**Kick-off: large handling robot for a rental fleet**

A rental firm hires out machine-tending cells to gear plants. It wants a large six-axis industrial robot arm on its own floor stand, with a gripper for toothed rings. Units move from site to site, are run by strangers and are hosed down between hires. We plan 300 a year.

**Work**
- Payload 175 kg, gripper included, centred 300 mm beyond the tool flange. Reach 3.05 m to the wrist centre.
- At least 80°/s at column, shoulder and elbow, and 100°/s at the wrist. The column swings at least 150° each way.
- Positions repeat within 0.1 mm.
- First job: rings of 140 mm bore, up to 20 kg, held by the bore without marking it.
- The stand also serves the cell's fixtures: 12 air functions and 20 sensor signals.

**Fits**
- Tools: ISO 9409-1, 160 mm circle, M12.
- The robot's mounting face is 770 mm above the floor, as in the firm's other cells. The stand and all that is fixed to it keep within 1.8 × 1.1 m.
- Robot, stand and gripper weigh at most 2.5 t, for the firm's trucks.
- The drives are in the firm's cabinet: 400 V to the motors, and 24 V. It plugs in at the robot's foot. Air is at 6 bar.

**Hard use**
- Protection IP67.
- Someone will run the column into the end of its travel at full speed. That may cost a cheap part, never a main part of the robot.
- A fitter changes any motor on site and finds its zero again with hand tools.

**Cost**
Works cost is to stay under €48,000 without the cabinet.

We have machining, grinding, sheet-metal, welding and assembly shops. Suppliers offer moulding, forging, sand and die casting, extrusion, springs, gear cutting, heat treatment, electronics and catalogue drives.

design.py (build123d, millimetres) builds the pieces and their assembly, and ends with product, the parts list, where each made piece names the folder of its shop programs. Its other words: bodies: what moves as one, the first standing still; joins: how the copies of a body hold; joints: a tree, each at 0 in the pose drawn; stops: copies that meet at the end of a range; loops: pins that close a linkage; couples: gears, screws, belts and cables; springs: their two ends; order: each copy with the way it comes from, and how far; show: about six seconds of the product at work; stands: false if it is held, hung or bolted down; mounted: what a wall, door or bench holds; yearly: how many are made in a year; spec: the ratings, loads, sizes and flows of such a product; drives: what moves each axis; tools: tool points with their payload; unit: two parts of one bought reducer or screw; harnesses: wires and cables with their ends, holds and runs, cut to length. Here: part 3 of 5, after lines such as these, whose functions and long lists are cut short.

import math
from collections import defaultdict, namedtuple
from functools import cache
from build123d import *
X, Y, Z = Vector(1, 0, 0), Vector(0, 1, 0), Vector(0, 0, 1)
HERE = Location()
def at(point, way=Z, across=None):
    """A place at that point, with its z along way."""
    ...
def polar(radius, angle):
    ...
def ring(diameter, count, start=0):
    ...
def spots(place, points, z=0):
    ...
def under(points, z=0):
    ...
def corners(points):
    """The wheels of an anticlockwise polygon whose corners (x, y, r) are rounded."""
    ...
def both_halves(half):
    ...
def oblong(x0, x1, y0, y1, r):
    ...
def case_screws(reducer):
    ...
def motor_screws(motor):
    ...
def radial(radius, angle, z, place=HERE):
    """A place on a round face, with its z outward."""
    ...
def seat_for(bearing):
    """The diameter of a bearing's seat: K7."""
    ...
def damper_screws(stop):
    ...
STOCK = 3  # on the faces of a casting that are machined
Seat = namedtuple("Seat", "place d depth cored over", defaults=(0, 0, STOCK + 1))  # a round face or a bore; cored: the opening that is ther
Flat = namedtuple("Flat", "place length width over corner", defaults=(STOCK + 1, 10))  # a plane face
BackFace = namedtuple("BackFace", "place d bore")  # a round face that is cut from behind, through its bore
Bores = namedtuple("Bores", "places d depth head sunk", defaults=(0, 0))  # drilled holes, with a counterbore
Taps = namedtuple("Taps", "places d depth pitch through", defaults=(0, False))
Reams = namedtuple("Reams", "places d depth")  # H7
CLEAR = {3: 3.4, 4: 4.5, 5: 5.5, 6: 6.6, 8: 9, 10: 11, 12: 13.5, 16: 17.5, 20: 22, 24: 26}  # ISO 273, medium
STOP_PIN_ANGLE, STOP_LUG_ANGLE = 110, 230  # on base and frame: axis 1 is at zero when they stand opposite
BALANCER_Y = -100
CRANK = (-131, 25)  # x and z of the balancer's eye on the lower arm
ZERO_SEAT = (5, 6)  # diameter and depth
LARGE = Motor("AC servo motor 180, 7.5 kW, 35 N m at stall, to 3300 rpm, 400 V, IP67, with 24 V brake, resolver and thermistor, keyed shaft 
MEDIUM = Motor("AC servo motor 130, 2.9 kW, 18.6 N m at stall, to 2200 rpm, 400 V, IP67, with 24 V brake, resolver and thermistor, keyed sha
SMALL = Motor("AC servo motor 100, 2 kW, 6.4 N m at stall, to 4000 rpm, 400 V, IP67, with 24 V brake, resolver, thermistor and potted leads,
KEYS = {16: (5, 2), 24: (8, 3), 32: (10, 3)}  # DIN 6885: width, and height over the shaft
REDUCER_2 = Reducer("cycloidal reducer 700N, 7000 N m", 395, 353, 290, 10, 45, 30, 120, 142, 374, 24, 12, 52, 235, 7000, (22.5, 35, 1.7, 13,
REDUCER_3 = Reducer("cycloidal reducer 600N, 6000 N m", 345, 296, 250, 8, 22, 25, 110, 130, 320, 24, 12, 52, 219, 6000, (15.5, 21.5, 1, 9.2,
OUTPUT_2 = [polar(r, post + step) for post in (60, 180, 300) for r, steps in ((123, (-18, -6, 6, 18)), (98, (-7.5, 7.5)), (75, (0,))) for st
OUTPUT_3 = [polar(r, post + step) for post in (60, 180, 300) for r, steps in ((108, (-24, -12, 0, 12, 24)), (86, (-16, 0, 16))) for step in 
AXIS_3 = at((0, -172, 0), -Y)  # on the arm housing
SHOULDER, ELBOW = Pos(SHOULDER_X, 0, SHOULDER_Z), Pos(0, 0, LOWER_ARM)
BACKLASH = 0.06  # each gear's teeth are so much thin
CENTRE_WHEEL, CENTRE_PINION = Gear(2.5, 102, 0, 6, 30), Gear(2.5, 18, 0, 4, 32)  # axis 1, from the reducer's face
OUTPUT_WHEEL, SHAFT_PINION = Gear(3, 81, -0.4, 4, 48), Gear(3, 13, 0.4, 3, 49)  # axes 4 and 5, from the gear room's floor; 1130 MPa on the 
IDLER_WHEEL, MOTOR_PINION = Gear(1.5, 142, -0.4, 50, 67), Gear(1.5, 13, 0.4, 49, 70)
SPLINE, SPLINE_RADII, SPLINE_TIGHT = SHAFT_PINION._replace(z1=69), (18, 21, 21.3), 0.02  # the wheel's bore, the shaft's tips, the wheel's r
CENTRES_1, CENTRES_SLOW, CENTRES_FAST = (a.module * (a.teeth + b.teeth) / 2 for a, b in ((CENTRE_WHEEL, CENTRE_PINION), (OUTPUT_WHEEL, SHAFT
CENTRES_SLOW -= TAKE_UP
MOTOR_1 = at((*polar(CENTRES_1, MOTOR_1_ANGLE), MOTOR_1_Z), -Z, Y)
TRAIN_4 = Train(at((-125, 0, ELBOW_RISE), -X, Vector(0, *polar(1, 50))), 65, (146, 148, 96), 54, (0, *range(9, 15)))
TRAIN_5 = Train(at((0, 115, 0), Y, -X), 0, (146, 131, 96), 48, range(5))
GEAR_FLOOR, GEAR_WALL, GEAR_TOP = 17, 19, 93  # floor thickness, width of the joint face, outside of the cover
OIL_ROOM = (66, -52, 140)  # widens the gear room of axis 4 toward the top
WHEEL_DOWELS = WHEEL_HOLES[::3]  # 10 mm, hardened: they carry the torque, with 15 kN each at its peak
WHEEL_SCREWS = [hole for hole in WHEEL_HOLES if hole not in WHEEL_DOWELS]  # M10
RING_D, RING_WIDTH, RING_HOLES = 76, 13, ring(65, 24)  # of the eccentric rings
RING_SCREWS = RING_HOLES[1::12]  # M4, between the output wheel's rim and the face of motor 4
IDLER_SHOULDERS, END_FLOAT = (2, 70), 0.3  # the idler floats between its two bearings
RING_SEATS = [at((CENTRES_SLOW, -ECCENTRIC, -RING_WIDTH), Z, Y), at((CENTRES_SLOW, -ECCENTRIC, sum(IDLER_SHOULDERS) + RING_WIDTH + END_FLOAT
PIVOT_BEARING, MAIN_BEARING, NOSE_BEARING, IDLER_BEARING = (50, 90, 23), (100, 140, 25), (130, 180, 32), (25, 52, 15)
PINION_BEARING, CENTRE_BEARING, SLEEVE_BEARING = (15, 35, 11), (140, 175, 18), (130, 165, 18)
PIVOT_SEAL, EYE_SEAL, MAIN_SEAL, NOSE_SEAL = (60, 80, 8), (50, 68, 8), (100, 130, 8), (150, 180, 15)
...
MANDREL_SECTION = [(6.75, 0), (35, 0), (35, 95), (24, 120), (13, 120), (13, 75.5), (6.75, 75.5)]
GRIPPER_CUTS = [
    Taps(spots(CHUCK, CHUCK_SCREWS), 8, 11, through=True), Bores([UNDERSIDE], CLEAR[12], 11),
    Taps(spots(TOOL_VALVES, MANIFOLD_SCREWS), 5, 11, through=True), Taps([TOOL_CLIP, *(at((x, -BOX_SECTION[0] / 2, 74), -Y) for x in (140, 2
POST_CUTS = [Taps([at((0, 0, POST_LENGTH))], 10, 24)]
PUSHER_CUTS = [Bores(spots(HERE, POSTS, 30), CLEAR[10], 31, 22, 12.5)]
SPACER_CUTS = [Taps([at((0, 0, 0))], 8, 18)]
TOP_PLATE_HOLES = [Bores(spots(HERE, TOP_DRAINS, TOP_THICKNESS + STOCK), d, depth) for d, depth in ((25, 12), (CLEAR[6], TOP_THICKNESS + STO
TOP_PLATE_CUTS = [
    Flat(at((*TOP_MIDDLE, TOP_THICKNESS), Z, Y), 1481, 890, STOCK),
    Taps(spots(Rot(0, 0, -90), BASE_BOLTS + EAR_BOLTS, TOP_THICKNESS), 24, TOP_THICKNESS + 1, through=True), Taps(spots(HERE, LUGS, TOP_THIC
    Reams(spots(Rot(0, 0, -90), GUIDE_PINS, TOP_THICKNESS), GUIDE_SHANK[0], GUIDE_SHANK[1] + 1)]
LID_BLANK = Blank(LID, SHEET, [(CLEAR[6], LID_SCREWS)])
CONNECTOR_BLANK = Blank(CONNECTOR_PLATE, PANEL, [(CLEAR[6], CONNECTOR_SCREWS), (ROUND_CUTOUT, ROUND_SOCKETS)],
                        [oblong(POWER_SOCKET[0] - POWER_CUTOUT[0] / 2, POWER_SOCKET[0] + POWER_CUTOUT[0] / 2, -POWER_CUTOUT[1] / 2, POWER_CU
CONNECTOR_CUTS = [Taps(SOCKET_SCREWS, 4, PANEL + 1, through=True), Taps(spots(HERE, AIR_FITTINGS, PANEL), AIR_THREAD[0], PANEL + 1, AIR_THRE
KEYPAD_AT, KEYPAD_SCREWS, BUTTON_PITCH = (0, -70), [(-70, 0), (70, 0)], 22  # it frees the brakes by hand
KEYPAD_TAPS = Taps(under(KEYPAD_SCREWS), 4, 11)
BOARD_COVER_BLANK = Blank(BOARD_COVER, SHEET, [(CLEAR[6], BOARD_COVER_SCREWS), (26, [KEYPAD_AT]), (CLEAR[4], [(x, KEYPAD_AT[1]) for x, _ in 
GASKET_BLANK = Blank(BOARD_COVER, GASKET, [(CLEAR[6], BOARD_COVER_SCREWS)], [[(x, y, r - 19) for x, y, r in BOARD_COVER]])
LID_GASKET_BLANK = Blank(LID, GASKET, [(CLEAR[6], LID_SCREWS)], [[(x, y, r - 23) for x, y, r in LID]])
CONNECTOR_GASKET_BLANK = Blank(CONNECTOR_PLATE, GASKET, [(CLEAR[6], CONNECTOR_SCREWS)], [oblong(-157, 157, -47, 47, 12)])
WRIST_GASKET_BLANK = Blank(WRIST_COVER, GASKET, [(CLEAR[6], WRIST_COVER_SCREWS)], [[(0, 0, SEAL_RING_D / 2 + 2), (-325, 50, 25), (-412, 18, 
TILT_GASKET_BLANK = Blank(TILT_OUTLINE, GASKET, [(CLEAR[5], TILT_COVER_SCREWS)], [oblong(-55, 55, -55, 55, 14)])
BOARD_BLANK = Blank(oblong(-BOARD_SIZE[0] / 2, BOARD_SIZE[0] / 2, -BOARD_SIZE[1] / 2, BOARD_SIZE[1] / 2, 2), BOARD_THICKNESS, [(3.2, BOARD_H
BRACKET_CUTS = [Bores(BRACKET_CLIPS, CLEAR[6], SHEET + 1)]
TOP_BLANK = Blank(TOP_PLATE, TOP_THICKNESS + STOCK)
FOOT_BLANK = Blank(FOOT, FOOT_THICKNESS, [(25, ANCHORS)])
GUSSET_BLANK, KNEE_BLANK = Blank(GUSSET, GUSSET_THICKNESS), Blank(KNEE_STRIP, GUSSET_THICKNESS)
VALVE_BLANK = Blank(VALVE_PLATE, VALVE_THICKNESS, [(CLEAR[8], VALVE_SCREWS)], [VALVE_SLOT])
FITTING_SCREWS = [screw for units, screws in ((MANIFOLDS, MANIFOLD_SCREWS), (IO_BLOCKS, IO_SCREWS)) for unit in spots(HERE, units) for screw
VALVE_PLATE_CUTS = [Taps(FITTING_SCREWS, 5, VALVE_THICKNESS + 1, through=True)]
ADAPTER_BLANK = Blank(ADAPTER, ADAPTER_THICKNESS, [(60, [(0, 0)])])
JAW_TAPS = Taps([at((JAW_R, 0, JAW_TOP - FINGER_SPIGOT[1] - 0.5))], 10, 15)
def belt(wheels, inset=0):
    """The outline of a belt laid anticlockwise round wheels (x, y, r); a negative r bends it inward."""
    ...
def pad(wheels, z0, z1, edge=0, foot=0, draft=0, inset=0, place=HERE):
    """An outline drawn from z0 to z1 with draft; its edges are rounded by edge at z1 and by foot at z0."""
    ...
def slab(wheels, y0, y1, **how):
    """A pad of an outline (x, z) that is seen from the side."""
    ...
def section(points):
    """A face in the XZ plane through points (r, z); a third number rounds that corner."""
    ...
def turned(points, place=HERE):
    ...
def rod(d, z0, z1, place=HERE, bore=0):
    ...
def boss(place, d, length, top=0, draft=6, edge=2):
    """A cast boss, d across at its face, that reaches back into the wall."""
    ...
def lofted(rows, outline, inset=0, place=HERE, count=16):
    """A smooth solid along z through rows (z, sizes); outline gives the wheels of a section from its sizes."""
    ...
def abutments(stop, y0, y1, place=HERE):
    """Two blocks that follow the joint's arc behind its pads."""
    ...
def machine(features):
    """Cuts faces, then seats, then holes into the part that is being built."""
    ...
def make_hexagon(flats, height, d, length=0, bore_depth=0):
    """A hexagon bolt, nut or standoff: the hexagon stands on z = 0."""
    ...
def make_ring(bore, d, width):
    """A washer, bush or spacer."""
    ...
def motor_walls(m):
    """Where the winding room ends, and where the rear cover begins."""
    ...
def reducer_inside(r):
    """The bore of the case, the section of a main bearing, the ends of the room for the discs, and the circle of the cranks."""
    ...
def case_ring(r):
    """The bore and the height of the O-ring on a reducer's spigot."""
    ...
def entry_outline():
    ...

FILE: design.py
@cache
def frame_skin():
    length, height = BOARD_BOX_SIZE
    with BuildPart() as skin:
        add(turned(STOP_RING))
        add([pad(oblong(-30, 50, -20, 20, 4), -12, 0, place=place) for place in STOP_PADS])
        add(pad(oblong(200, 316, -28, 28, 6), 308, 228, edge=4, place=Rot(0, 0, STOP_LUG_ANGLE)))
        add(pad(DECK, *DECK_Z, edge=6, foot=6))
        add(slab(RIGHT_CHEEK, CHEEK_Y + CHEEK, CHEEK_Y, edge=10, foot=6))
        add(slab(CHEEK_POCKET, CHEEK_Y + CHEEK + 1, CHEEK_Y + 22, edge=8), mode=Mode.SUBTRACT)
        add([slab(rib, CHEEK_Y + 14, CHEEK_Y - 6, edge=3) for rib in (CHEEK_RIB, CHEEK_CHIN)])
        add([boss(at((x, CHEEK_Y - 12, z), -Y), 36, 20, draft=15) for x, z in CHEEK_PADS])
        add([slab([(x, z - 12, 20), (x, z + 12, 20)], CHEEK_Y + 16, CHEEK_Y - 18, edge=3) for x, z in FORK_PADS])
        add(slab([(-145, 372, 38), (-145, 397, 38)], CHEEK_Y - 1, CHEEK_Y + 6, edge=4), mode=Mode.SUBTRACT)  # the arched recess
        add(slab(oblong(-172, -118, 322, 378, 10), CHEEK_Y + 12, CHEEK_Y - 16, edge=6))
        add(turned([(0, 30), (64, 30), (62, 62, 4), (52, 63), (51, PIVOT_FACES[2] - 1), (50, PIVOT_FACES[2]), (0, PIVOT_FACES[2])], PIVOTS[2]))
        add(boss(at((ACCESS_HOLE[0], CHEEK_Y - 5, ACCESS_HOLE[1]), -Y), ACCESS_D + 18, 10, draft=20))
        add(slab(LEFT_CHEEK, BALANCER_Y + CHEEK_GAP, BALANCER_Y + CHEEK_GAP + CHEEK, edge=8, foot=6))
        add(slab(LEFT_WALL, 276, 306, edge=6, foot=6))
        add(turned(DRUM, DRUM_AT))
        add(abutments(STOP_2, DRUM_Y[0] + 10, STOP_2.y - STOP_2.width / 2, SHOULDER))
        add(pad(oblong(-length / 2, length / 2, -height / 2, height / 2, 24), -206, STOCK, place=BOARD_BOX))
        add(turned([(0, DISH_Z + 2), (190, DISH_Z + 2), (199, DISH_Z + 10), (214, DECK_Z[1] + 1), (0, DECK_Z[1] + 1)]) - pad(oblong(-300, -138, 75, 300, 10), 250, 400), mode=Mode.SUBTRACT)
        add(pad(oblong(-89, 89, -89, 89, 24), -65, STOCK, place=at(MOTOR_1.position)) - rod(142, DISH_Z - 10, 400))
        add(turned([(0, DISH_Z), (102, DISH_Z), (100, 289, 5), (69, CROWN_Z - 2), (67, CROWN_Z + STOCK), (0, CROWN_Z + STOCK)]))
        add(pad(oblong(72, 128, 22, 54, 15), DISH_Z, POST_TOP, edge=2, draft=1.5))
        add([boss(seat, 24, 12) for seat in (*FRAME_CLIPS[2:], FRAME_EARTH)])
        add(pad(entry_outline(), -10, STOCK, inset=-3, place=BOX_ENTRY))
    return skin.part


@cache
def frame_room():
    length, height = BOARD_BOX_SIZE
    box = oblong(-length / 2, length / 2, -height / 2, height / 2, 24)
    with BuildPart() as room:
        add(pad(box, -BOARD_DEPTH - 58, -18, edge=5, foot=5, inset=9, place=BOARD_BOX))
        add(pad(box, -40, 40, inset=19, place=BOARD_BOX))
        add([pad(oblong(x - 6, x + 6, -40, 130, 4), -BOARD_DEPTH - 80, -BOARD_DEPTH, place=BOARD_BOX) for x in (-89, 0, 89)], mode=Mode.SUBTRACT)  # ribs for the boards
        add(rod(ENTRY_HOLE, -25, 30, BOX_ENTRY))  # the harness's way in
        add(turned([(0, 180), (135, 180), (135, 256), (131, WHEEL_ROOM_Z), (84, WHEEL_ROOM_Z), (83.5, 269), (81, 270), (80, 277), (42, 277), (42, 340), (0, 340)]))  # for the centre wheel and its bearing
        add(turned([(0, 180), (30, 180), (30, 250), (53, 262), (53, 380), (0, 380)], Pos(MOTOR_1.position.X, MOTOR_1.position.Y)))
        add(turned([(0, -40), (173, -40), (173, 38), (199, 38), (199, 160), (0, 160)], DRUM_AT))
        add([rod(72, -30, 100, pivot) for pivot in PIVOTS])
        add(rod(ACCESS_D, -80, 30, at((ACCESS_HOLE[0], CHEEK_Y, ACCESS_HOLE[1]), -Y)))
        add(slab([(45, 378, 32), (85, 378, 32)], 255, 330))  # for the cables of motors 1 and 2
    return room.part


def make_frame():
    with BuildPart() as frame:
        add(frame_skin())
        add(frame_room(), mode=Mode.SUBTRACT)
        machine(FRAME_CUTS + FRAME_TAPS + FRAME_HOLES)
    return frame.part


@cache
def gearbox_cover_skin():
    with BuildPart() as skin:
        add(turned(COVER_2_SECTION))
        add([boss(plug, 32, 16, STOCK) for plug in COVER_2_PLUGS])
    return skin.part


def make_gearbox_cover():
    with BuildPart() as cover:
        add(gearbox_cover_skin())
        machine(COVER_2_CUTS)
    return cover.part


def arm_outline(rear, front, right, left, right_from, right_to, left_from):
    return corners([(right_from, right, 22), (right_to, right, 22), (front, right + 80, 40), (front - 6, left, 36), (left_from, left, 30), (rear - 6, right + 48, 30)])


def arm_bead(*sizes):
    """The bead that runs up the arm's front ridge."""
    x, y, r = arm_outline(*sizes)[2]
    return [(x + u, y + v, 3.5) for u, v in (polar(r - 7, -15), polar(r - 1, -15))]


def striker(stop, angle, root, y0, y1, place=HERE):
    outline = oblong(root, stop.radius + stop.length / 2 + 3, -stop.striker / 2, stop.striker / 2, 4)
    return pad(outline, -y0, -y1, edge=1, place=place * Plane.XZ.location * Rot(0, 0, angle))


@cache
def lower_arm_skin():
    (y0, z0), (y1, z1) = MOUTH_SLOPE
    with BuildPart() as skin:
        add(lofted(ARM_ROWS, arm_outline, count=22))
        add(lofted(ARM_ROWS, arm_bead, count=22))
        add(slab(ARM_UNDERSIDE, 300, -300), mode=Mode.SUBTRACT)
        add(rod(EYE_D + 2 * EYE_GAP, LUG_Y[0][1], LUG_Y[1][0], at((CRANK[0], 0, CRANK[1]), Y, -X)), mode=Mode.SUBTRACT)
        add(turned(ELBOW_HUB, ELBOW * AXIS_3 * Rot(0, 0, 90)))
        split(bisect_by=Plane((0, y0, z0), z_dir=(0, z1 - z0, y0 - y1)))
        add(turned(SHOULDER_HUB, at((0, 0, 0), Y, -Z)))
        add([slab(EYE_LUG, *ys, edge=5, foot=5) for ys in LUG_Y])
        add(boss(ARM_PIVOT, 84, 130, STOCK, draft=7) - rod(42, STOCK - PIVOT_SEAT, 10, ARM_PIVOT))
        add(striker(STOP_2, STRIKER_2, 152, 170, 210))
        add([boss(at((x, ARM_PAD_Y, z), -Y), 30, 36, draft=10) for x, z in ARM_BOSSES])
        add([slab([(*a, 13), (*b, 13)], ARM_PAD_Y + 16, ARM_PAD_Y, edge=2) for a, b in ARM_RAILS])
        add([boss(clamp, 30, 8, draft=25) for clamp in ARM_CLAMPS])
        add(striker(STOP_3, STRIKER_3, 182, -228, STOP_3.y + STOP_3.width / 2, ELBOW))
    return skin.part


@cache
def lower_arm_room():
    with BuildPart() as room:
        add(lofted(ARM_ROWS, arm_outline, ARM_WALL, count=22))
        add(Solid.make_box(600, 900, 1136, Plane((-300, -450, -96))), mode=Mode.INTERSECT)
        add(rod(400, 126, 300, at((0, 0, 0), Y, -Z)), mode=Mode.SUBTRACT)
        add(rod(320, -20, HUB_PLATE + 6, ELBOW * AXIS_3), mode=Mode.SUBTRACT)
        add(slab(oblong(-100, LUG_ROOT, -120, 120, 25), -250, -26, edge=12), mode=Mode.SUBTRACT)
        add(boss(ARM_PIVOT * Pos(0, 0, -72), 56, 50, edge=8))
        add(striker(STOP_3._replace(striker=36, length=60), STRIKER_3, 150, -170, -232, ELBOW), mode=Mode.SUBTRACT)  # a rib from the striker to the hub
        add(turned(SHOULDER_DISH, at((0, 0, 0), Y, -Z)))
        add(slab(oblong(-110, 60, -130, 105, 30), -16, 112, edge=15, foot=15))  # the harness's way in
        add(turned(WEB_SECTION, Pos(*WEB_HOLE)), mode=Mode.SUBTRACT)
        add([boss(clip, 24, 80, draft=3) for clip in ARM_CLIPS], mode=Mode.SUBTRACT)
        add([boss(clamp * at((0, 0, -CLAMP_BOSS), -Z), 24, 24, draft=12) for clamp in ARM_CLAMPS], mode=Mode.SUBTRACT)
        add(turned([(0, HUB_PLATE + STOCK), (MOUTH_D / 2, HUB_PLATE + STOCK, 4), (MOUTH_D / 2, 130), (0, 130)], ELBOW * AXIS_3 * Rot(0, 0, 90)))
        add(slab(MOUTH, -400, -282))
        add(boss(MOUTH_BOSS, 24, 14), mode=Mode.SUBTRACT)
    return room.part


def make_lower_arm():
    with BuildPart() as arm:
        add(lower_arm_skin())
        add(lower_arm_room(), mode=Mode.SUBTRACT)
        machine(ARM_CUTS + ARM_CABLE_HOLES + ARM_HOLES)
    return arm.part

@cache
def balancer_skin():
    with BuildPart() as skin:
        add(turned(BALANCER_SECTION, ALONG * Rot(0, 0, -90)))
        add([boss(pivot, 84, 30, STOCK) for pivot in BALANCER_PIVOTS])
        add(boss(at((165, 0, 172)), 34, 26))
    return skin.part


@cache
def balancer_room():
    with BuildPart() as room:
        add(turned(BALANCER_ROOM, ALONG * Rot(0, 0, -90)))
        add([boss(pivot * Pos(0, 0, -46) * Rot(180, 0, 0), 70, 30, draft=20) for pivot in BALANCER_PIVOTS], mode=Mode.SUBTRACT)
    return room.part


def make_balancer_housing():
    with BuildPart() as housing:
        add(balancer_skin())
        add(balancer_room(), mode=Mode.SUBTRACT)
        machine(BALANCER_CUTS)
    return housing.part


def make_balancer_cap():
    with BuildPart() as cap:
        add(turned(CAP_SECTION))
        machine(CAP_CUTS)
    return cap.part


@cache
def rod_eye_skin():
    r, half = EYE_D / 2, EYE_WIDTH / 2
    with BuildPart() as skin:
        add(turned([(31.5, -half), (r - 1, -half, 5), (r, 0), (r - 1, half, 5), (31.5, half), (30.5, 0)], Plane.XZ.location))
        add(turned([(0, -EYE_SHANK - STOCK - 1), (36, -EYE_SHANK - STOCK), (36, 8 - EYE_SHANK, 2), (29, 16 - EYE_SHANK, 6), (29, -78, 20), (22, -52), (0, -52)],
                   ALONG * Rot(0, 0, 90)))  # off the robot, its collar rests on the rod's guide
    return skin.part


def make_rod_eye():
    with BuildPart() as eye:
        add(rod_eye_skin())
        machine(EYE_CUTS)
    return eye.part


def train_centres(train):
    x, y = polar(CENTRES_FAST, train.bend)
    return [(0, 0), (CENTRES_SLOW, 0), (CENTRES_SLOW + x, y)]


def train_outline(train):
    output, idler, motor = [(*centre, radius) for centre, radius in zip(train_centres(train), train.radii)]
    return [output, OIL_ROOM, idler, motor] if train.bend else [output, idler, motor, idler]


def train_screws(train):
    """The places of the cover's screws, of its two dowels, and of the tooling holes."""
    line = belt(train_outline(train), 7)
    return [[((line @ part).X, (line @ part).Y) for part in parts] for parts in ([k / 16 for k in range(16)], (31 / 32, 15 / 32), [(k + 0.5) / 16 for k in train.tooling])]


def train_motor(train):
    """The motor's place: its sockets look to the rear in the wrist, and down on the arm housing."""
    point = (train.place * Pos(*train_centres(train)[2], -GEAR_FLOOR)).position
    return at(point, -X, -Z) if train.bend else at(point, Y, -X)


def gear_room(train):
    motor = train_centres(train)[2]
    return [pad(train_outline(train), train.rim + 40, 0, edge=3, inset=GEAR_WALL, place=train.place), rod(MEDIUM.spigot - 8, -50, 10, train.place * Pos(*motor))]


def idler_boss(train):
    """Behind the gear room's floor."""
    return boss(train.place * at((CENTRES_SLOW, 0, -2 * RING_WIDTH), -Z), RING_D + 10, 12)


def ring_cuts(floor):
    """The seat of an eccentric ring. Its floor stops the bearing's outer ring, and is relieved for the inner one."""
    return [Seat(floor * Pos(0, 0, RING_WIDTH), RING_D, RING_WIDTH), Seat(floor, 42, 2)]


def train_cuts(train):
    motor = train_centres(train)[2]
    screws, dowels, tooling = train_screws(train)
    box = belt(train_outline(train)).bounding_box()
    return [
        Flat(train.place * Pos(box.center().X, box.center().Y, train.rim), box.size.X + 8, box.size.Y + 8),
        Seat(train.place, seat_for(MAIN_BEARING), MAIN_BEARING[2] - 2, 122),
        *ring_cuts(train.place * RING_SEATS[0]),
        Taps(spots(train.place * RING_SEATS[0], RING_SCREWS), 4, 9),
        Seat(train.place * Pos(*motor), MEDIUM.spigot, GEAR_FLOOR + STOCK + 1, MEDIUM.spigot - 8),
        BackFace(train_motor(train) * Rot(180, 0, 0), 172, MEDIUM.spigot),
        Taps(spots(train_motor(train), motor_screws(MEDIUM), GEAR_FLOOR), 8, GEAR_FLOOR + 1, through=True),
        Taps(spots(train.place, screws, train.rim), 6, 13),
        Reams(spots(train.place, dowels, train.rim), 6, 10),
        Bores(spots(train.place, tooling, train.rim), CLEAR[6], train.rim + 19),
    ]


def gear_cover_plugs(train):
    return spots(HERE, [(25, 88), (25, -88)], GEAR_TOP - 1.5)


def bracket_taps(train):
    return spots(train.place.inverse() * BRACKET, BRACKET_SCREWS) if train.bend else []


def pinion_seat(train):
    """The mouth of the seat for the bearing on the pinion's tip."""
    return at((*train_centres(train)[2], MOTOR_PINION.z1 + END_FLOAT), -Z)


def gear_cover_cuts(train):
    """From the cover's outside at z = GEAR_TOP, and from its joint face at z = train.rim."""
    mouth, shoulder = (at((0, 0, z), -Z) for z in SLEEVE_SEAL_Z)
    screws, dowels, _ = train_screws(train)
    box = belt(train_outline(train)).bounding_box()
    return [
        Flat(at((box.center().X, box.center().Y, train.rim), -Z), box.size.X + 20, box.size.Y + 20),
        *ring_cuts(RING_SEATS[1]),
        Taps([RING_SEATS[1] * screw for screw in under(RING_SCREWS, RING_SEATS[1].position.Z - GEAR_TOP)], 4, 8.5, through=True),
        Seat(pinion_seat(train), 64),
        Seat(pinion_seat(train), PINION_BEARING[1] - 0.03, PINION_BEARING[2]),  # P7, as the aluminium grows when warm
        Seat(pinion_seat(train) * Pos(0, 0, -PINION_BEARING[2]), 27, 7),
        *([Seat(mouth, 112), Seat(mouth, PIVOT_SEAL[1], SLEEVE_SEAL_Z[1] - SLEEVE_SEAL_Z[0]), Seat(shoulder, PIVOT_SEAL[0] + 3, GEAR_TOP - SLEEVE_SEAL_Z[1] + 1)] if train.bend else []),
        Bores(under(screws, train.rim), CLEAR[6], 11),
        Reams(under(dowels, train.rim), 6, 11),
        *(Seat(plug, 28, over=2) for plug in gear_cover_plugs(train)),
        Taps(gear_cover_plugs(train), PLUG[0], 17, PLUG[2], True),
        Taps(bracket_taps(train), 6, 11),
    ]


@cache
def gear_cover_skin(bend):
    train = TRAIN_4 if bend else TRAIN_5
    outline = train_outline(train)
    with BuildPart() as skin:
        add(pad(outline, train.rim - STOCK, train.rim + 10, draft=1.5))
        add(pad(outline, train.rim + 5, GEAR_TOP, edge=16, draft=3, inset=13))
        add(pad(outline, train.rim - 10, GEAR_TOP - 6, edge=10, draft=3, inset=18), mode=Mode.SUBTRACT)
        add(boss(RING_SEATS[1] * Pos(0, 0, RING_WIDTH), RING_D + 20, 18))
        add(boss(pinion_seat(train), 54, 19, STOCK))
        add([boss(at(plug.position - Z * 16, -Z), 34, 13) for plug in gear_cover_plugs(train) + bracket_taps(train)])
        if bend:
            add(boss(at((0, 0, SLEEVE_SEAL_Z[0]), -Z), 100, 18, STOCK))  # for the cable sleeve's seal
    return skin.part


def make_gear_cover(train):
    with BuildPart() as cover:
        add(gear_cover_skin(train.bend))
        machine(gear_cover_cuts(train))
    return cover.part


def make_elbow_gear_cover():
    return make_gear_cover(TRAIN_4)


def make_wrist_gear_cover():
    return make_gear_cover(TRAIN_5)


def arm_housing_cuts():
    face = AXIS_3 * Pos(0, 0, -REDUCER_3.nose - REDUCER_3.flange)
    motor = at(MOTOR_3.position, Y)
    return [
        *train_cuts(TRAIN_4),
        Seat(face, REDUCER_3.d + 15, 0, REDUCER_3.spigot - 10, 22),
        Seat(face, REDUCER_3.spigot, 66, REDUCER_3.spigot - 10),
        Flat(motor, 184, 184, 70),
        Seat(motor, LARGE.spigot, 6, 106),
        Seat(NOSE, 236, 0, 160, 16),
        Seat(NOSE, seat_for(NOSE_BEARING), 55, 160),
        Taps(spots(face, case_screws(REDUCER_3)), 12, 24),
        Taps(spots(motor, motor_screws(LARGE)), 12, 26),
        Taps(spots(HERE, TOP_PADS, HOUSING_TOP), 12, 20),
        Taps(PAD_TAPS, 10, 14),
        Taps(spots(at((0, -146, 0), -Y), [*STOP_ARC, STOP_ARC_EAR]), 10, 12),
        *(Seat(plug, 28) for plug in HOUSING_PLUGS),
        Taps(HOUSING_PLUGS, PLUG[0], 20, PLUG[2], True),
        Taps([*HOUSING_CLIPS, HOUSING_EARTH, *(screw for seat in DAMPERS_3 for screw in spots(seat, damper_screws(STOP_3)))], 6, 12),
        Reams([at((-177.5, -85, 0), -X), radial(111.5, 0, -9, NOSE)], *ZERO_SEAT),
    ]


@cache
def arm_housing_skin():
    with BuildPart() as skin:
        add(lofted(BARREL_ROWS, oblong, place=ALONG, count=8))
        add(turned([(0, -60), (113, -60), (111, STOCK, 3), (0, STOCK)], NOSE))
        add(pad(train_outline(TRAIN_4), TRAIN_4.rim + STOCK, -GEAR_FLOOR + 1, edge=10, place=TRAIN_4.place))
        add(boss(train_motor(TRAIN_4) * Rot(180, 0, 0), 166, 8, STOCK))
        add(idler_boss(TRAIN_4))
        add(turned(ELBOW_DRUM, at((0, 0, 0), Y, Z)))
        add(slab(oblong(-89, 89, -89, 89, 24), -30, MOTOR_3.position.Y + STOCK))
        add(slab(CHIN, -84, -120, edge=10, foot=10))
        add([slab(rib, -114, -125, edge=3) for rib in CHIN_RIBS])
        add(slab(HOUSING_EAR, -118, -144, edge=4))
        add(pad(oblong(-26, 26, -22, 22, 16), -10, 16, edge=3, draft=20, place=HOUSING_KNOB))
        add(pad(OIL_DOME, -118, 8, edge=8, draft=4, place=ALONG))
        add([pad(oblong(x - 26, x + 26, y - 30, y + 30, 14), 300, HOUSING_TOP, edge=3, draft=4) for x, y in TOP_PADS])
        add(slab([(*STOP_ARC[0], 22), (*polar(218, 100), 26), (*STOP_ARC_EAR, 16), (*STOP_ARC[-1], 22)], -110, -146, edge=3))
        add(abutments(STOP_3, -108, STOP_3.y - STOP_3.width / 2))
        add([boss(plug, 36, 6, STOCK) for plug in HOUSING_PLUGS])
        add([boss(clip, 24, 58 if clip.position.X > HOUSING_NOSE else 22) for clip in (*HOUSING_CLIPS, HOUSING_EARTH)])
    return skin.part


@cache
def arm_housing_room():
    with BuildPart() as room:
        add(lofted(BARREL_ROWS, oblong, 13, ALONG, count=8))
        add(Solid.make_box(275, 600, 600, Plane((-88, -300, 0))), mode=Mode.INTERSECT)
        add(turned([(0, -200), (240, -200), (240, -112), (182, -100), (166, -58), (140, -22), (0, -22)], at((0, 0, 0), Y, -Z)), mode=Mode.SUBTRACT)
        add(turned([(0, -400), (61, -400), (61, -100), (80, -80), (80, 40), (0, 40)], NOSE))
        add(gear_room(TRAIN_4))
        add([pad(OIL_POCKET, -110, -4, edge=6, draft=4, place=ALONG), rod(44, -130, -100, ALONG * Pos(66, 402))])  # where the oil expands
        add(turned([(0, -170), (144, -170), (144, -58), (134, -56), (134, -36, 4), (53, -36), (53, 60), (0, 60)], at((0, 0, 0), Y, Z)))
    return room.part


def make_arm_housing():
    with BuildPart() as housing:
        add(arm_housing_skin())
        add(arm_housing_room(), mode=Mode.SUBTRACT)
        machine(arm_housing_cuts())
    return housing.part


def wrist_fork_cuts():
    joint, side = at((WRIST_START, 0, 0), -X), FORK_FACE
    shoulder = Pos(0, 0, 2 - MAIN_BEARING[2])
    return [
        *train_cuts(TRAIN_5),
        Seat(TRAIN_5.place * shoulder, MAIN_SEAL[1], 9, 122),
        Flat(side * Pos(-180, 0), 620, 250),
        Seat(side, seat_for(MAIN_BEARING), MAIN_BEARING[2] - 2, 122),
        Seat(side * shoulder, MAIN_SEAL[1], 9, 122),
        Seat(joint, JOINT_D + 10, 0, 136),
        Seat(joint, JOINT_SPIGOT, 7, 136),
        Taps(spots(joint, WRIST_SCREWS), 12, 24),
        Taps(spots(side, WRIST_COVER_SCREWS) + WRIST_CLIPS + [screw for seat in DAMPERS_5 for screw in spots(seat, damper_screws(STOP_5))], 6, 12),
        Reams([at((0, -106, -113), -Z)], *ZERO_SEAT),
        Taps(spots(side, SEAL_RING_SCREWS), 4, 9),
        *FORK_DRAINS,
    ]


def stop_wedge():
    """The abutment of both pads of axis 5, in the corner between the throat's wall and the left cheek."""
    face = [(DAMPERS_5[1] * Pos(end * (STOP_5.length / 2 + 3), 0)).position for end in (1, -1)]
    return slab(both_halves([WEDGE_ROOT, *((p.X, p.Z, 3) for p in face)]), FORK_GAP + 2, STOP_5.y - STOP_5.width / 2 - 1, edge=1)


@cache
def wrist_fork_skin():
    with BuildPart() as skin:
        add(lofted(FORK_ROWS, oblong, place=ALONG, count=9))
        add(turned([(0, WRIST_START - STOCK), (JOINT_D / 2 - 1, WRIST_START - STOCK), (JOINT_D / 2 - 1, WRIST_START + 30, 4), (0, WRIST_START + 30)], ALONG))
        add(slab(WRIST_COVER, -FORK_GAP + 20, FORK_SIDE - STOCK))
        add(pad(train_outline(TRAIN_5), TRAIN_5.rim + STOCK, -38, edge=22, place=TRAIN_5.place))
        add(slab(both_halves(THROAT), FORK_GAP, -FORK_GAP), mode=Mode.SUBTRACT)
        add([slab(relief, FORK_GAP - 1, FORK_GAP + RELIEF_DEPTH, edge=2) for relief in FLANGE_RELIEF], mode=Mode.SUBTRACT)
        add([boss(at((0, side * (TILT_HALF + 4), 0), -Y * side), 176, 16, draft=25) for side in (1, -1)])
        add(idler_boss(TRAIN_5))
        add(stop_wedge())
    return skin.part


@cache
def wrist_fork_room():
    motor = train_motor(TRAIN_5).position
    with BuildPart() as room:
        add(lofted(FORK_ROWS, oblong, 11, ALONG, count=9))
        add(slab(both_halves(FORK_ROOM), motor.Y - STOCK, -92), mode=Mode.INTERSECT)
        add(slab(both_halves([(-420, -38, 20), (-332, -67, 20), FORK_ROOM[-1]]), 0, -160))
        add(rod(136, WRIST_START - 50, -400, ALONG))
        add(boss(WRIST_CLIPS[0], 22, 92, draft=4), mode=Mode.SUBTRACT)
        add(gear_room(TRAIN_5))
        add([rod(122, 60, 160, at((0, 0, 0), way)) for way in (Y, -Y)])
    return room.part


def make_wrist_fork():
    with BuildPart() as fork:
        add(wrist_fork_skin())
        add(wrist_fork_room(), mode=Mode.SUBTRACT)
        machine(wrist_fork_cuts())
    return fork.part


def wrist_cover_cuts():
    return [Flat(at((-180, 0, 0), -Z), 620, 250), Bores(spots(HERE, WRIST_COVER_SCREWS, WRIST_COVER_HEIGHT), CLEAR[6], WRIST_COVER_HEIGHT + 1, 14, WRIST_COVER_HEIGHT - 16), Taps([COVER_CLIP], 6, 11), COVER_DRAINS]


@cache
def wrist_cover_skin():
    with BuildPart() as skin:
        add(pad(WRIST_COVER, -STOCK, WRIST_COVER_NOSE, edge=3, draft=2))
        add(pad(WRIST_CROWN, 15, WRIST_COVER_HEIGHT, edge=15, draft=8))
        add(boss(COVER_CLIP, 22, 14))
        add(pad(oblong(-236, -128, -58, 58, 10), 42, WRIST_COVER_HEIGHT + 4, draft=40))
    return skin.part


@cache
def wrist_cover_room():
    with BuildPart() as room:
        add(pad(WRIST_COVER, -10, WRIST_COVER_NOSE - 6, edge=3, draft=2, inset=7))
        add(pad(WRIST_CROWN, 10, WRIST_COVER_HEIGHT - 5, edge=10, draft=8, inset=9))
        add([boss(screw, 19, WRIST_COVER_HEIGHT, STOCK, draft=2, edge=1) for screw in under(WRIST_COVER_SCREWS)], mode=Mode.SUBTRACT)
    return room.part


def make_wrist_cover():
    with BuildPart() as cover:
        add(wrist_cover_skin())
        add(wrist_cover_room(), mode=Mode.SUBTRACT)
        machine(wrist_cover_cuts())
    return cover.part


@cache
def tilt_housing_skin():
    face = TILT_FACE.position.X + STOCK
    with BuildPart() as skin:
        add(pad(TILT_OUTLINE, TILT_REAR - STOCK, 100, place=ALONG))
        add(turned([(0, 30), (64, 30), (80, 56, 20), (81, 104, 4), (93, 108, 3), (93, face), (0, face)], ALONG * Rot(0, 0, -90)))
        add([boss(side, 118, 12, STOCK) for side in TILT_SIDES])
        add(boss(TILT_PLUG, 30, 16))
        add(striker(STOP_5, 0, STOP_5.radius - STOP_5.length / 2 - 3, 36, TILT_HALF))
    return skin.part


@cache
def tilt_housing_room():
    motor = MOTOR_6.position.X
    with BuildPart() as room:
        add(pad(oblong(-54, 54, -54, 54, 14), -110, motor - STOCK, place=ALONG))
        add(turned([(0, 50), (36, 50), (36, motor + 14), (70, motor + 14, 4), (70, 170), (0, 170)], ALONG))
        add(rod(54, -120, 120, at((0, 0, 0), Y)))
        add(pad(oblong(-68, -40, -13, 13, 6), -110, 0, place=ALONG))  # the motor's leads slide in along this groove
    return room.part


def make_tilt_housing():
    with BuildPart() as housing:
        add(tilt_housing_skin())
        add(tilt_housing_room(), mode=Mode.SUBTRACT)
        machine(TILT_CUTS)
    return housing.part


def tilt_cover_cuts():
    return [Flat(at((0, 0, 0), -Z), 180, 160), Bores(under(TILT_COVER_SCREWS), CLEAR[5], 9), Bores([at((0, 0, TILT_COVER_HEIGHT))], DRAIN_D, 6)]


@cache
def tilt_cover_skin():
    with BuildPart() as skin:
        add(pad(TILT_OUTLINE, -STOCK, 8, draft=2))
        add(pad(oblong(-60, 60, -60, 60, 22), 4, TILT_COVER_HEIGHT, edge=10, draft=2))
    return skin.part


def tilt_cover_room():
    return pad(oblong(-55, 55, -55, 55, 17), -8, TILT_COVER_HEIGHT - 5, edge=5, draft=2)


def make_tilt_cover():
    with BuildPart() as cover:
        add(tilt_cover_skin())
        add(tilt_cover_room(), mode=Mode.SUBTRACT)
        machine(tilt_cover_cuts())
    return cover.part


# ---- Turned pieces and gears


def revolved(half_section, features=()):
    with BuildPart() as piece:
        revolve(section(half_section), Axis.Z)
        machine(features)
    return piece.part


def make_stop_pin():
    return revolved(STOP_PIN_SECTION)


def make_seal_tube():
    with BuildPart() as tube:
        add(revolved(SEAL_TUBE_SECTION, guard_tube_cuts()))
        add(rod(GUARD_SEAL[0] + 1, *GUARD_GROOVE[1:], bore=GUARD_GROOVE[0]), mode=Mode.SUBTRACT)
    return tube.part


def make_guard_tube():
    return revolved(GUARD_SECTION, guard_tube_cuts())


def guard_tube_cuts():
    return [Bores(spots(HERE, GUARD_SCREWS, GUARD_FLANGE), CLEAR[6], GUARD_FLANGE + 1)]


def make_pivot_shaft():
    return revolved(PIVOT_SHAFT_SECTION, [PIVOT_PULLER])


def make_pivot_cover():
    return revolved(PIVOT_COVER_SECTION, [PIVOT_COVER_PULLER])


def make_pivot_spacer():
    return revolved(PIVOT_SPACER_SECTION)


def make_eye_shaft():
    return revolved(EYE_SHAFT_SECTION, [EYE_PULLER])


def make_eye_cover():
    return revolved(EYE_COVER_SECTION)


def make_piston():
    return revolved(PISTON_SECTION, [PISTON_HOLES])


def make_rod_guide():
    return revolved(GUIDE_SECTION)


def make_piston_rod():
    radius, width = ROD_RELIEF
    with BuildPart() as piston_rod:
        revolve(section(ROD_SECTION), Axis.Z)
        add([rod(ROD_BUSH[1], z, z + width, bore=2 * radius) for z in (ROD_ENDS[0] - width, ROD_ENDS[1])], mode=Mode.SUBTRACT)
    return piston_rod.part


def make_outer_spring():
    return make_ring(OUTER_SPRING.outer - 2 * OUTER_SPRING.wire, OUTER_SPRING.outer, SPRING_LENGTH)


def make_inner_spring():
    return make_ring(INNER_SPRING.outer - 2 * INNER_SPRING.wire, INNER_SPRING.outer, SPRING_LENGTH - SPRING_STEP)


def tilt_hub_cuts():
    return [Bores(spots(HERE, WHEEL_SCREWS, 41), CLEAR[10], 46), Reams(spots(HERE, WHEEL_DOWELS, 41), 10, 46)]


def make_tilt_hub():
    return revolved(TILT_HUB_SECTION, tilt_hub_cuts())


def cable_hub_cuts():
    return [Bores(spots(HERE, WHEEL_SCREWS, 50), CLEAR[10], 55, 17.5, 12)]


def make_cable_hub():
    return revolved(CABLE_HUB_SECTION, cable_hub_cuts())


def make_seal_ring():
    return revolved(SEAL_RING_SECTION, SEAL_RING_CUTS)


def make_eccentric_ring():
    return revolved(RING_SECTION, RING_CUTS)


def make_cable_sleeve():
    return revolved(CABLE_SLEEVE_SECTION)


def make_centring_ring():
    return revolved(CENTRING_RING_SECTION)


def make_tool_flange():
    return revolved(FLANGE_SECTION, FLANGE_CUTS)


def flank_angle(gear, r, thin):
    """From the middle of a tooth to its flank at that radius, in degrees."""
    pitch, pressure = gear.module * gear.teeth / 2, math.radians(20)
    involute = lambda angle: math.tan(angle) - angle
    half = (gear.module * (math.pi / 2 + 2 * gear.shift * math.tan(pressure)) - thin) / (2 * pitch) + involute(pressure)
    return math.degrees(half - involute(math.acos(min(pitch * math.cos(pressure) / r, 1))))


def tooth_gaps(gear, thin=BACKLASH):
    """What the hob takes away; a tooth stands on +x."""
    root, top = tip(gear) - 2.25 * gear.module, tip(gear) + 0.1
    radii = [root + (top - root) * k / 4 for k in range(5)]
    angles = [flank_angle(gear, r, thin) for r in radii]
    near, far = ([Vector(*polar(r, start + way * angle), gear.z0) for r, angle in zip(radii, angles)] for start, way in ((0, 1), (360 / gear.teeth, -1)))
    over = Edge.make_three_point_arc(near[-1], (*polar(top, 180 / gear.teeth), gear.z0), far[-1])
    outline = Wire([Edge.make_spline(near), over, Edge.make_spline(far[::-1]), Edge.make_line(far[0], near[0])])
    gap = Solid.extrude(Face(outline), (0, 0, gear.z1 - gear.z0))
    return [Rot(0, 0, 360 * k / gear.teeth) * gap for k in range(gear.teeth)]


def geared(half_section, gear, features=(), keyway=None, neck=None):
    with BuildPart() as wheel:
        revolve(section(half_section), Axis.Z)
        machine(features)
        if keyway:
            shaft, z0, z1 = keyway
            with Locations((shaft / 2, 0, (z0 + z1) / 2)):
                Box(2 * KEYS[shaft][1] + 0.6, KEYS[shaft][0], z1 - z0, mode=Mode.SUBTRACT)
        if neck:
            d, z0, z1, corner = neck
            add(turned([(d / 2, z0, corner), (2 * tip(gear), z0), (2 * tip(gear), z1), (d / 2, z1, corner)]), mode=Mode.SUBTRACT)
        add(tooth_gaps(gear), mode=Mode.SUBTRACT, clean=False)
    return wheel.part


def make_centre_wheel():
    return geared(CENTRE_WHEEL_SECTION, CENTRE_WHEEL, CENTRE_WHEEL_CUTS)

def make_centre_pinion():
    return geared(CENTRE_PINION_SECTION, with_run_out(HANGING_PINION, CENTRE_PINION_NECK), CENTRE_PINION_CUTS, keyway=CENTRE_PINION_KEYWAY, neck=CENTRE_PINION_NECK)


def make_output_wheel():
    return geared(OUTPUT_WHEEL_SECTION, OUTPUT_WHEEL, OUTPUT_WHEEL_CUTS)


def make_idler_wheel():
    blank = geared(IDLER_WHEEL_SECTION, IDLER_WHEEL, IDLER_WHEEL_CUTS)
    with BuildPart() as wheel:
        add(blank)
        add(rod(2 * SPLINE_RADII[2], SHAFT_PINION.z1, SPLINE.z1) - tooth_gaps(SPLINE, BACKLASH + SPLINE_TIGHT), mode=Mode.SUBTRACT, clean=False)
    return wheel.part


def make_motor_pinion():
    return geared(MOTOR_PINION_SECTION, with_run_out(MOTOR_PINION, MOTOR_PINION_NECK), MOTOR_PINION_CUTS, keyway=MOTOR_PINION_KEYWAY, neck=MOTOR_PINION_NECK)


def make_pinion_shaft():
    return geared(PINION_SHAFT_SECTION, SPLINE)


# ---- Forearm


def screw_face(end):
    """Turned on the back of a flange, for the screws' heads."""
    return rod(JOINT_D + 10, -JOINT_FLANGE - 6, -JOINT_FLANGE, end, bore=SCREW_FACE_D)


def channel_ribs(x0, x1):
    """They run along both legs of the channel."""
    return [slab(oblong(x0, x1, z - 6, z + 6, 5), -50, -80, edge=2, draft=2) for z in (CHANNEL_WIDTH / 2 + 8, -CHANNEL_WIDTH / 2 - 8)]


@cache
def forearm_tube_skin():
    with BuildPart() as skin:
        add(turned(TUBE_STOCK + TUBE_CAST + [(0, TUBE_END + STOCK + 2)], ALONG))
        add([boss(tap, 18, 36, draft=5) for tap in CHANNEL_TAPS[:-1]])
        add(channel_ribs(CHANNEL_X[0], 600))
    return skin.part


@cache
def forearm_tube_room():
    with BuildPart() as room:
        add(turned(TUBE_ROOM, ALONG))
        add(slab(TUBE_WINDOW, -40, -130, draft=3))
    return room.part


def make_forearm_tube():
    with BuildPart() as tube:
        add(forearm_tube_skin())
        add(forearm_tube_room(), mode=Mode.SUBTRACT)
        add(turned([(0, TUBE_REAR - 20), (110, TUBE_REAR - 20), (110, TUBE_TURNED[-1][1]), *TUBE_TURNED[-2::-1], (0, TUBE_REAR)], ALONG), mode=Mode.SUBTRACT)
        add(screw_face(TUBE_FACE), mode=Mode.SUBTRACT)
        machine(TUBE_CUTS)
    return tube.part


@cache
def extender_skin():
    with BuildPart() as skin:
        add(turned(EXTENDER_CAST, ALONG * Rot(0, 0, -90)))
        add(boss(CHANNEL_TAPS[-1], 18, 36, draft=5))
        add(channel_ribs(CHANNEL_NOTCH[1] + 6, 1025))
        add(boss(EXTENDER_CLIP, 24, 18))
        add(boss(DRESS_EXIT, 58, 16))
    return skin.part


@cache
def extender_room():
    return turned(EXTENDER_ROOM, ALONG * Rot(0, 0, -90))


def make_extender():
    with BuildPart() as extender:
        add(extender_skin())
        add(extender_room(), mode=Mode.SUBTRACT)
        add(screw_face(EXTENDER_FACE), mode=Mode.SUBTRACT)
        machine(EXTENDER_CUTS)
    return extender.part


# ---- Plates and sheets


def plate(blank, features=()):
    with BuildPart() as piece:
        with BuildSketch():
            add(Face(belt(blank.outline)))
            for window in blank.windows:
                add(Face(belt(window)), mode=Mode.SUBTRACT)
            for d, centres in blank.holes:
                with Locations(*centres):
                    Circle(d / 2, mode=Mode.SUBTRACT)
        extrude(amount=blank.thickness)
        machine(features)
    return piece.part


def make_base_lid():
    return plate(LID_BLANK)


def make_connector_plate():
    return plate(CONNECTOR_BLANK, CONNECTOR_CUTS)


def make_board_gasket():
    return plate(GASKET_BLANK)


def make_lid_gasket():
    return plate(LID_GASKET_BLANK)


def make_connector_gasket():
    return plate(CONNECTOR_GASKET_BLANK)


def make_wrist_gasket():
    return plate(WRIST_GASKET_BLANK)


def make_tilt_gasket():
    return plate(TILT_GASKET_BLANK)


def make_entry_frame():
    """Its two halves close round the laid harness. Each cable lies in a slit insert, which seals on its jacket and clamps its screen; they are drawn as one bore"""
    height = ENTRY_SIZE[2]
    with BuildPart() as entry:
        add(pad(entry_outline(), 0, height, edge=2))
        machine([Bores([at((0, 0, height))], ENTRY_BUNDLE, height + 1), Bores(spots(HERE, ENTRY_SCREWS, height), CLEAR[5], height + 1)])
    return entry.part


def make_dress_grommet():
    """It is slit, and has a hole for each line; they are drawn as one bore"""
    bundle, hole, length = DRESS_GROMMET
    with BuildPart() as grommet:
        add([rod(hole + 1, -length, 0, bore=bundle), rod(hole + 8, 0, 4, bore=bundle)])
    return grommet.part


def make_keypad():
    """A button for each brake, and one that enables them. Each lies 3 mm deep in its guard."""
    buttons = [Pos(BUTTON_PITCH * k, 0) for k in range(-3, 4)]
    with BuildPart() as keypad:
        add(pad(oblong(-85, 85, -20, 20, 6), 0, 22, edge=2))
        add([rod(18, 16, 22, button) for button in buttons], mode=Mode.SUBTRACT)
        add([rod(14, 16, 19, button) for button in buttons])
        machine([KEYPAD_TAPS])
    return keypad.part


def make_wheel_cap():
    d, height = WHEEL_CAP[0] + CAP_OVERSIZE, WHEEL_CAP[1]
    with BuildPart() as cap:
        add([rod(d, 0, height, bore=d - 4), rod(d, height - 2, height)])
    return cap.part


def make_nut(d):
    return make_hexagon(*NUTS[d], d, bore_depth=NUTS[d][1])


def make_board_cover():
    return plate(BOARD_COVER_BLANK)


def make_measurement_board():
    return plate(BOARD_BLANK)


def make_brake_board():
    return plate(BOARD_BLANK)


def make_top_plate():
    return plate(TOP_BLANK, TOP_PLATE_CUTS + TOP_PLATE_HOLES)


def make_foot():
    return plate(FOOT_BLANK)


def make_gusset():
    return plate(GUSSET_BLANK)


def make_knee_strip():
    return plate(KNEE_BLANK)


def make_valve_plate():
    return plate(VALVE_BLANK, VALVE_PLATE_CUTS)


def make_adapter():
    return plate(ADAPTER_BLANK, ADAPTER_CUTS)


def make_channel():
    (start, end), t = CHANNEL_X, CHANNEL_SHEET
    with BuildPart() as channel:
        with BuildSketch(Plane.YZ.offset(start)):
            with Locations((0, CHANNEL_LEG)):
                RectangleRounded(CHANNEL_WIDTH, 2 * CHANNEL_LEG, CHANNEL_BEND + t)
                RectangleRounded(CHANNEL_WIDTH - 2 * t, 2 * (CHANNEL_LEG - t), CHANNEL_BEND, mode=Mode.SUBTRACT)
                Rectangle(CHANNEL_WIDTH, CHANNEL_LEG, align=(Align.CENTER, Align.MIN), mode=Mode.SUBTRACT)
        extrude(amount=end - start)
        with Locations(*[(sum(CHANNEL_NOTCH) / 2, side * CHANNEL_WIDTH / 2) for side in (1, -1)]):
            Box(CHANNEL_NOTCH[1] - CHANNEL_NOTCH[0], CHANNEL_WIDTH - CHANNEL_WAIST, 2 * CHANNEL_LEG, mode=Mode.SUBTRACT)
        with Locations(*CHANNEL_SCREWS):
            Hole(CLEAR[6] / 2)
    return channel.part


def make_cable_bracket():
    with BuildPart() as bracket:
        with BuildSketch(Plane.XZ) as side:
            inner = BRACKET_SHELF - SHEET
            Polygon((BRACKET_FOOT, 0), (BRACKET_SHELF, 0), (BRACKET_SHELF, BRACKET_HEIGHT), (inner, BRACKET_HEIGHT), (inner, SHEET), (BRACKET_FOOT, SHEET), align=None)
            fillet(side.vertices().sort_by_distance((BRACKET_SHELF, 0))[0], 2 * SHEET)
            fillet(side.vertices().sort_by_distance((inner, SHEET))[0], SHEET)
        extrude(amount=BRACKET_WIDTH / 2, both=True)
        with Locations(*BRACKET_SCREWS):
            Hole(CLEAR[6] / 2)
        machine(BRACKET_CUTS)
    return bracket.part


# ---- Sawn sections


def beam(length, first_mitre, second_mitre, width=LEG, height=BEAM_HEIGHT, wall=TUBE_WALL, features=()):
    """A rectangular tube along x; the mitres shorten its +y side."""
    with BuildPart() as tube:
        with BuildSketch(Plane.YZ.offset(-width)):
            RectangleRounded(width, height, wall + TUBE_CORNER)
            RectangleRounded(width - 2 * wall, height - 2 * wall, TUBE_CORNER, mode=Mode.SUBTRACT)
        extrude(amount=length + 2 * width)
        split(bisect_by=Plane((0, 0, 0), z_dir=(*polar(1, -first_mitre), 0)))
        split(bisect_by=Plane((length, 0, 0), z_dir=(*polar(-1, second_mitre), 0)))
        machine(features)
    return tube.part


def make_leg():
    return beam(*BEAMS["leg"], height=LEG)


def make_front_beam():
    return beam(*BEAMS["front"])


def make_corner_beam():
    return beam(*BEAMS["corner"])


def make_side_beam():
    return beam(*BEAMS["side"])


def make_rear_beam():
    return beam(*BEAMS["rear"])


def make_gripper_body():
    box = beam(BOX_END - ADAPTER_THICKNESS, 0, 0, *BOX_SECTION)
    with BuildPart() as body:
        add(Pos(ADAPTER_THICKNESS, 0, BOX_Z) * box)
        machine(GRIPPER_CUTS)
    return body.part


def make_plate_spacer():
    with BuildPart() as spacer:
        Cylinder(SPACER_D / 2, SPACER_LENGTH, align=(Align.CENTER, Align.CENTER, Align.MAX))
        machine(SPACER_CUTS)
    return spacer.part


def make_plate_lug():
    with BuildPart() as lug:
        Box(LUG, LUG, LUG_LENGTH, align=(Align.CENTER, Align.CENTER, Align.MIN))
        machine(LUG_CUTS)
    return lug.part


def make_post():
    with BuildPart() as post:
        Box(POST, POST, POST_LENGTH, align=(Align.CENTER, Align.CENTER, Align.MIN))
        machine(POST_CUTS)
    return post.part


def make_pilot():
    return revolved(PILOT_SECTION)


def make_finger():
    return revolved(FINGER_SECTION)


def make_finger_sleeve():
    return revolved(FINGER_SLEEVE_SECTION)


def make_pusher_ring():
    return revolved(PUSHER_SECTION, PUSHER_CUTS)


def make_mandrel():
    return revolved(MANDREL_SECTION)


# ---- Bought fittings of pedestal, base and gripper


def make_anchor():
    nut = make_hexagon(30, 18, 20)
    with BuildPart() as anchor:
        add([rod(20, -FOOT_THICKNESS, 62), rod(37, 0, 3)])  # only what stands above the floor
        add(Pos(0, 0, 3) * nut)
    return anchor.part


def make_manifold():
    with BuildPart() as manifold:
        add(pad(oblong(-90, 90, -48, 48, 3), 0, 22))
        add([pad(oblong(x, x + 12.5, -46, 46, 1), 22, 68) for x in range(-36, 56, 13)])  # valves
        add(pad(oblong(-72, -38, -42, 30, 3), 22, 62))  # fieldbus node
        machine([Bores(spots(HERE, MANIFOLD_SCREWS, 22), CLEAR[5], 23)])
    return manifold.part


def make_io_block():
    with BuildPart() as block:
        add(pad(oblong(-16, 16, -63, 63, 6), 0, 22, edge=2))
        add([rod(14, 22, 32, port) for port in spots(HERE, IO_PORTS)])
        machine([Bores(spots(HERE, IO_SCREWS, 22), CLEAR[5], 23)])
    return block.part


def make_power_socket():
    length, width = POWER_CUTOUT
    with BuildPart() as socket:
        add(pad(oblong(-70, 70, -22, 22, 4), 0, 4))
        add(pad(oblong(1 - length / 2, length / 2 - 1, 1 - width / 2, width / 2 - 1, 3), -14, 29))
        add(pad(oblong(4 - length / 2, length / 2 - 4, 4 - width / 2, width / 2 - 4, 2), 14, 29), mode=Mode.SUBTRACT)
        machine([Bores(spots(HERE, POWER_SCREWS, 4), CLEAR[4], 5)])
    return socket.part


def make_round_socket():
    with BuildPart() as socket:
        add(pad(oblong(-18, 18, -18, 18, 4), 0, 4))
        add(rod(ROUND_CUTOUT - 1, -14, 24))
        add(rod(ROUND_CUTOUT - 5, 10, 24), mode=Mode.SUBTRACT)
        machine([Bores(spots(HERE, ROUND_SCREWS, 4), CLEAR[4], 5)])
    return socket.part


def make_air_fitting():
    hexagon = make_hexagon(19, 6, AIR_THREAD[0], 17)
    with BuildPart() as fitting:
        add([hexagon, rod(17, 6, 20)])
        add(rod(8, -17, 20), mode=Mode.SUBTRACT)
    return fitting.part


def jaw_slide(play, stroke):
    return [pad(oblong(JAW_R - 16 - stroke, JAW_R + 16 + stroke, -half - play, half + play, 1), 58 - play, top + play) for half, top in ((18, 68), (12, JAW_TOP))]


def make_chuck():
    with BuildPart() as chuck:
        add(turned([(0, 0), (CHUCK_D / 2, 0), (CHUCK_D / 2, CHUCK_HEIGHT, 3), (0, CHUCK_HEIGHT)]))
        add([pad(oblong(20, 84, -24, 24, 4), 50, CHUCK_HEIGHT, place=Rot(0, 0, angle)) for angle in JAW_ANGLES])
        add([Rot(0, 0, angle) * slot for angle in JAW_ANGLES for slot in jaw_slide(0.03, JAW_STROKE)], mode=Mode.SUBTRACT)
        machine([Bores(spots(HERE, CHUCK_SCREWS, CHUCK_HEIGHT), CLEAR[8], CHUCK_HEIGHT + 1, 14, 8)])
    return chuck.part


def make_jaw():
    with BuildPart() as jaw:
        add(jaw_slide(0, 0))
        machine([Seat(at((JAW_R, 0, JAW_TOP)), FINGER_SPIGOT[0], FINGER_SPIGOT[1] + 0.5), JAW_TAPS])
    return jaw.part


# ---- Where each copy goes, on which body, and in what order

places, bodies, joins, order = defaultdict(list), defaultdict(list), [], []
benches = [order]  # the last is the list of steps that is being written
gearing, units, clips, earth_screws = [], {}, {}, {}


def copy(piece, place, body):
    places[piece].append(place)
    bodies[body].append(f"{piece}-{len(places[piece])}")
    return bodies[body][-1]


def way(place, direction=Z):
    return [round(v, 6) for v in (place * Pos(direction)).position - place.position]


def point(place, *offset):
    return [round(v, 3) for v in (place * Pos(*offset) if offset else place).position]


def step(copies, place, travel):
    """The copies come in along the z of place: from above it, or with a negative travel from below."""
    benches[-1].append({"put": list(copies), "from": way(place, Z * math.copysign(1, travel)), "travel": abs(travel)})


def put(piece, place, body, travel, along=None, **joined):
    """Fits one copy, or one at each of several places; joined: the kind of join, and the copy or copies that it is made with."""
    several = place if isinstance(place, list) else [place]
    copies = [copy(piece, each, body) for each in several]
    step(copies, along or several[0], travel)
    joins.extend([one, other, kind] for kind, others in joined.items() for other in ([others] if isinstance(others, str) else others) for one in copies)
    return copies if isinstance(place, list) else copies[0]


def screws(d, length, seats, body):
    put(f"Screw M{d}x{length}", list(seats), body, length + 5)


def washered_screws(d, length, seats, body):
    put(f"Washer M{d}", seats, body, length + 5)
    screws(d, length, [seat * Pos(0, 0, WASHERS[d][2]) for seat in seats], body)


def aside():
    benches.append([])


def bring(name, place, travel):
    steps = benches.pop()
    benches[-1].append({"group": name, "steps": steps})
    step([f"@{name}"], place, travel)


def bearing(kind, place, outer_body, inner_body, travel, housing):
    outer, inner = copy(f"{kind} outer ring", place, outer_body), copy(f"{kind} inner ring", place, inner_body)
    step([outer, inner], place, travel)
    joins.append([outer, housing, "press"])
    return inner


def fit_motor(axis, size, m, place, body, pinion, pinion_place, rotor_place=None):
    """A motor's pinion is keyed, shrunk and screwed on, on the bench; the motor is screwed on with it."""
    rotor_body = f"rotor {axis}"
    aside()
    fixed = [copy(f"{size} motor {part}", place, body) for part in ("housing", "stator", "brake", "resolver", "cover")]
    fixed += [copy(f"{size} motor bearing", place * Pos(0, 0, z), body) for z in (-m.flange - 4, motor_walls(m)[0] - 14)]
    rotor = copy(f"{size} motor rotor", rotor_place or pinion_place, rotor_body)
    step([*fixed, rotor], place, 50)
    gear = put(pinion, pinion_place, rotor_body, 60, press=rotor)
    length, seat = END_SCREWS[m]
    screws(m.end_screw, length, [place * Pos(0, 0, seat)], rotor_body)
    put(f"O-ring {MOTOR_RINGS[m]}", place * Pos(0, 0, -GROOVE_DEPTH / 2), body, 120)
    bring(f"motor {axis}", place, -260)
    screws(m.screw, {12: 40, 8: 25, 6: 22}[m.screw], spots(place * Rot(180, 0, 0), motor_screws(m), m.flange), body)
    units[f"motor {axis}"] = {"motor": m, "place": place, "body": body, "stator": fixed[1], "rotor": rotor, "pinion": gear, "sockets": fixed[0 if m is SMALL else 4]}


def fit_reducer(axis, r, case_place, case_body, output_place, output_body, travel, more=()):
    _, race, top, bottom, cranks = reducer_inside(r)
    name = f"Reducer {axis}"
    parts = [copy(f"{name} case", case_place, case_body), copy(f"{name} carrier", output_place, output_body)]
    parts += [copy(f"{name} bearing", case_place * Pos(0, 0, z), case_body) for z in (top, bottom - race)]
    parts += [copy(f"{name} disc", output_place * Pos(0, 0, z), output_body) for z in (0, (top - bottom) / 2 + 1)]
    parts += [copy(f"{name} crank", crank, output_body) for crank in spots(output_place, ring(cranks, 3))]
    aside()
    step([*parts, *more], case_place, 50)
    bore, z = case_ring(r)
    put(f"O-ring {bore}", case_place * Pos(0, 0, z), case_body, -travel)
    if r is REDUCER_2:
        put(f"O-ring {OUTPUT_2_RING}", output_place * Pos(0, 0, -GROOVE_DEPTH / 2), output_body, 20)
    bring(f"reducer {axis}", case_place, travel)


def meshing(place, gear, centre, other):
    """The place of the other gear on that centre, turned so that its teeth stand in this one's gaps."""
    x, y, _ = (place.inverse() * centre).position
    line = math.degrees(math.atan2(y, x))
    return place * Pos(x, y) * Rot(0, 0, line + 180 + (180 + line * gear.teeth) / other.teeth)


def fit_eccentric_ring(seat, body):
    eccentric = put("Eccentric ring", seat, body, 70)
    screws(4, 20, spots(seat, RING_SCREWS, RING_WIDTH), body)
    return eccentric


def fit_damper(piece, stop, seat, body, travel=20, along=None):
    put(piece, seat, body, travel, along)
    put("Screw M6x12", spots(seat, damper_screws(stop), DAMPER_PLATE), body, DAMPER_HEIGHT + 12)
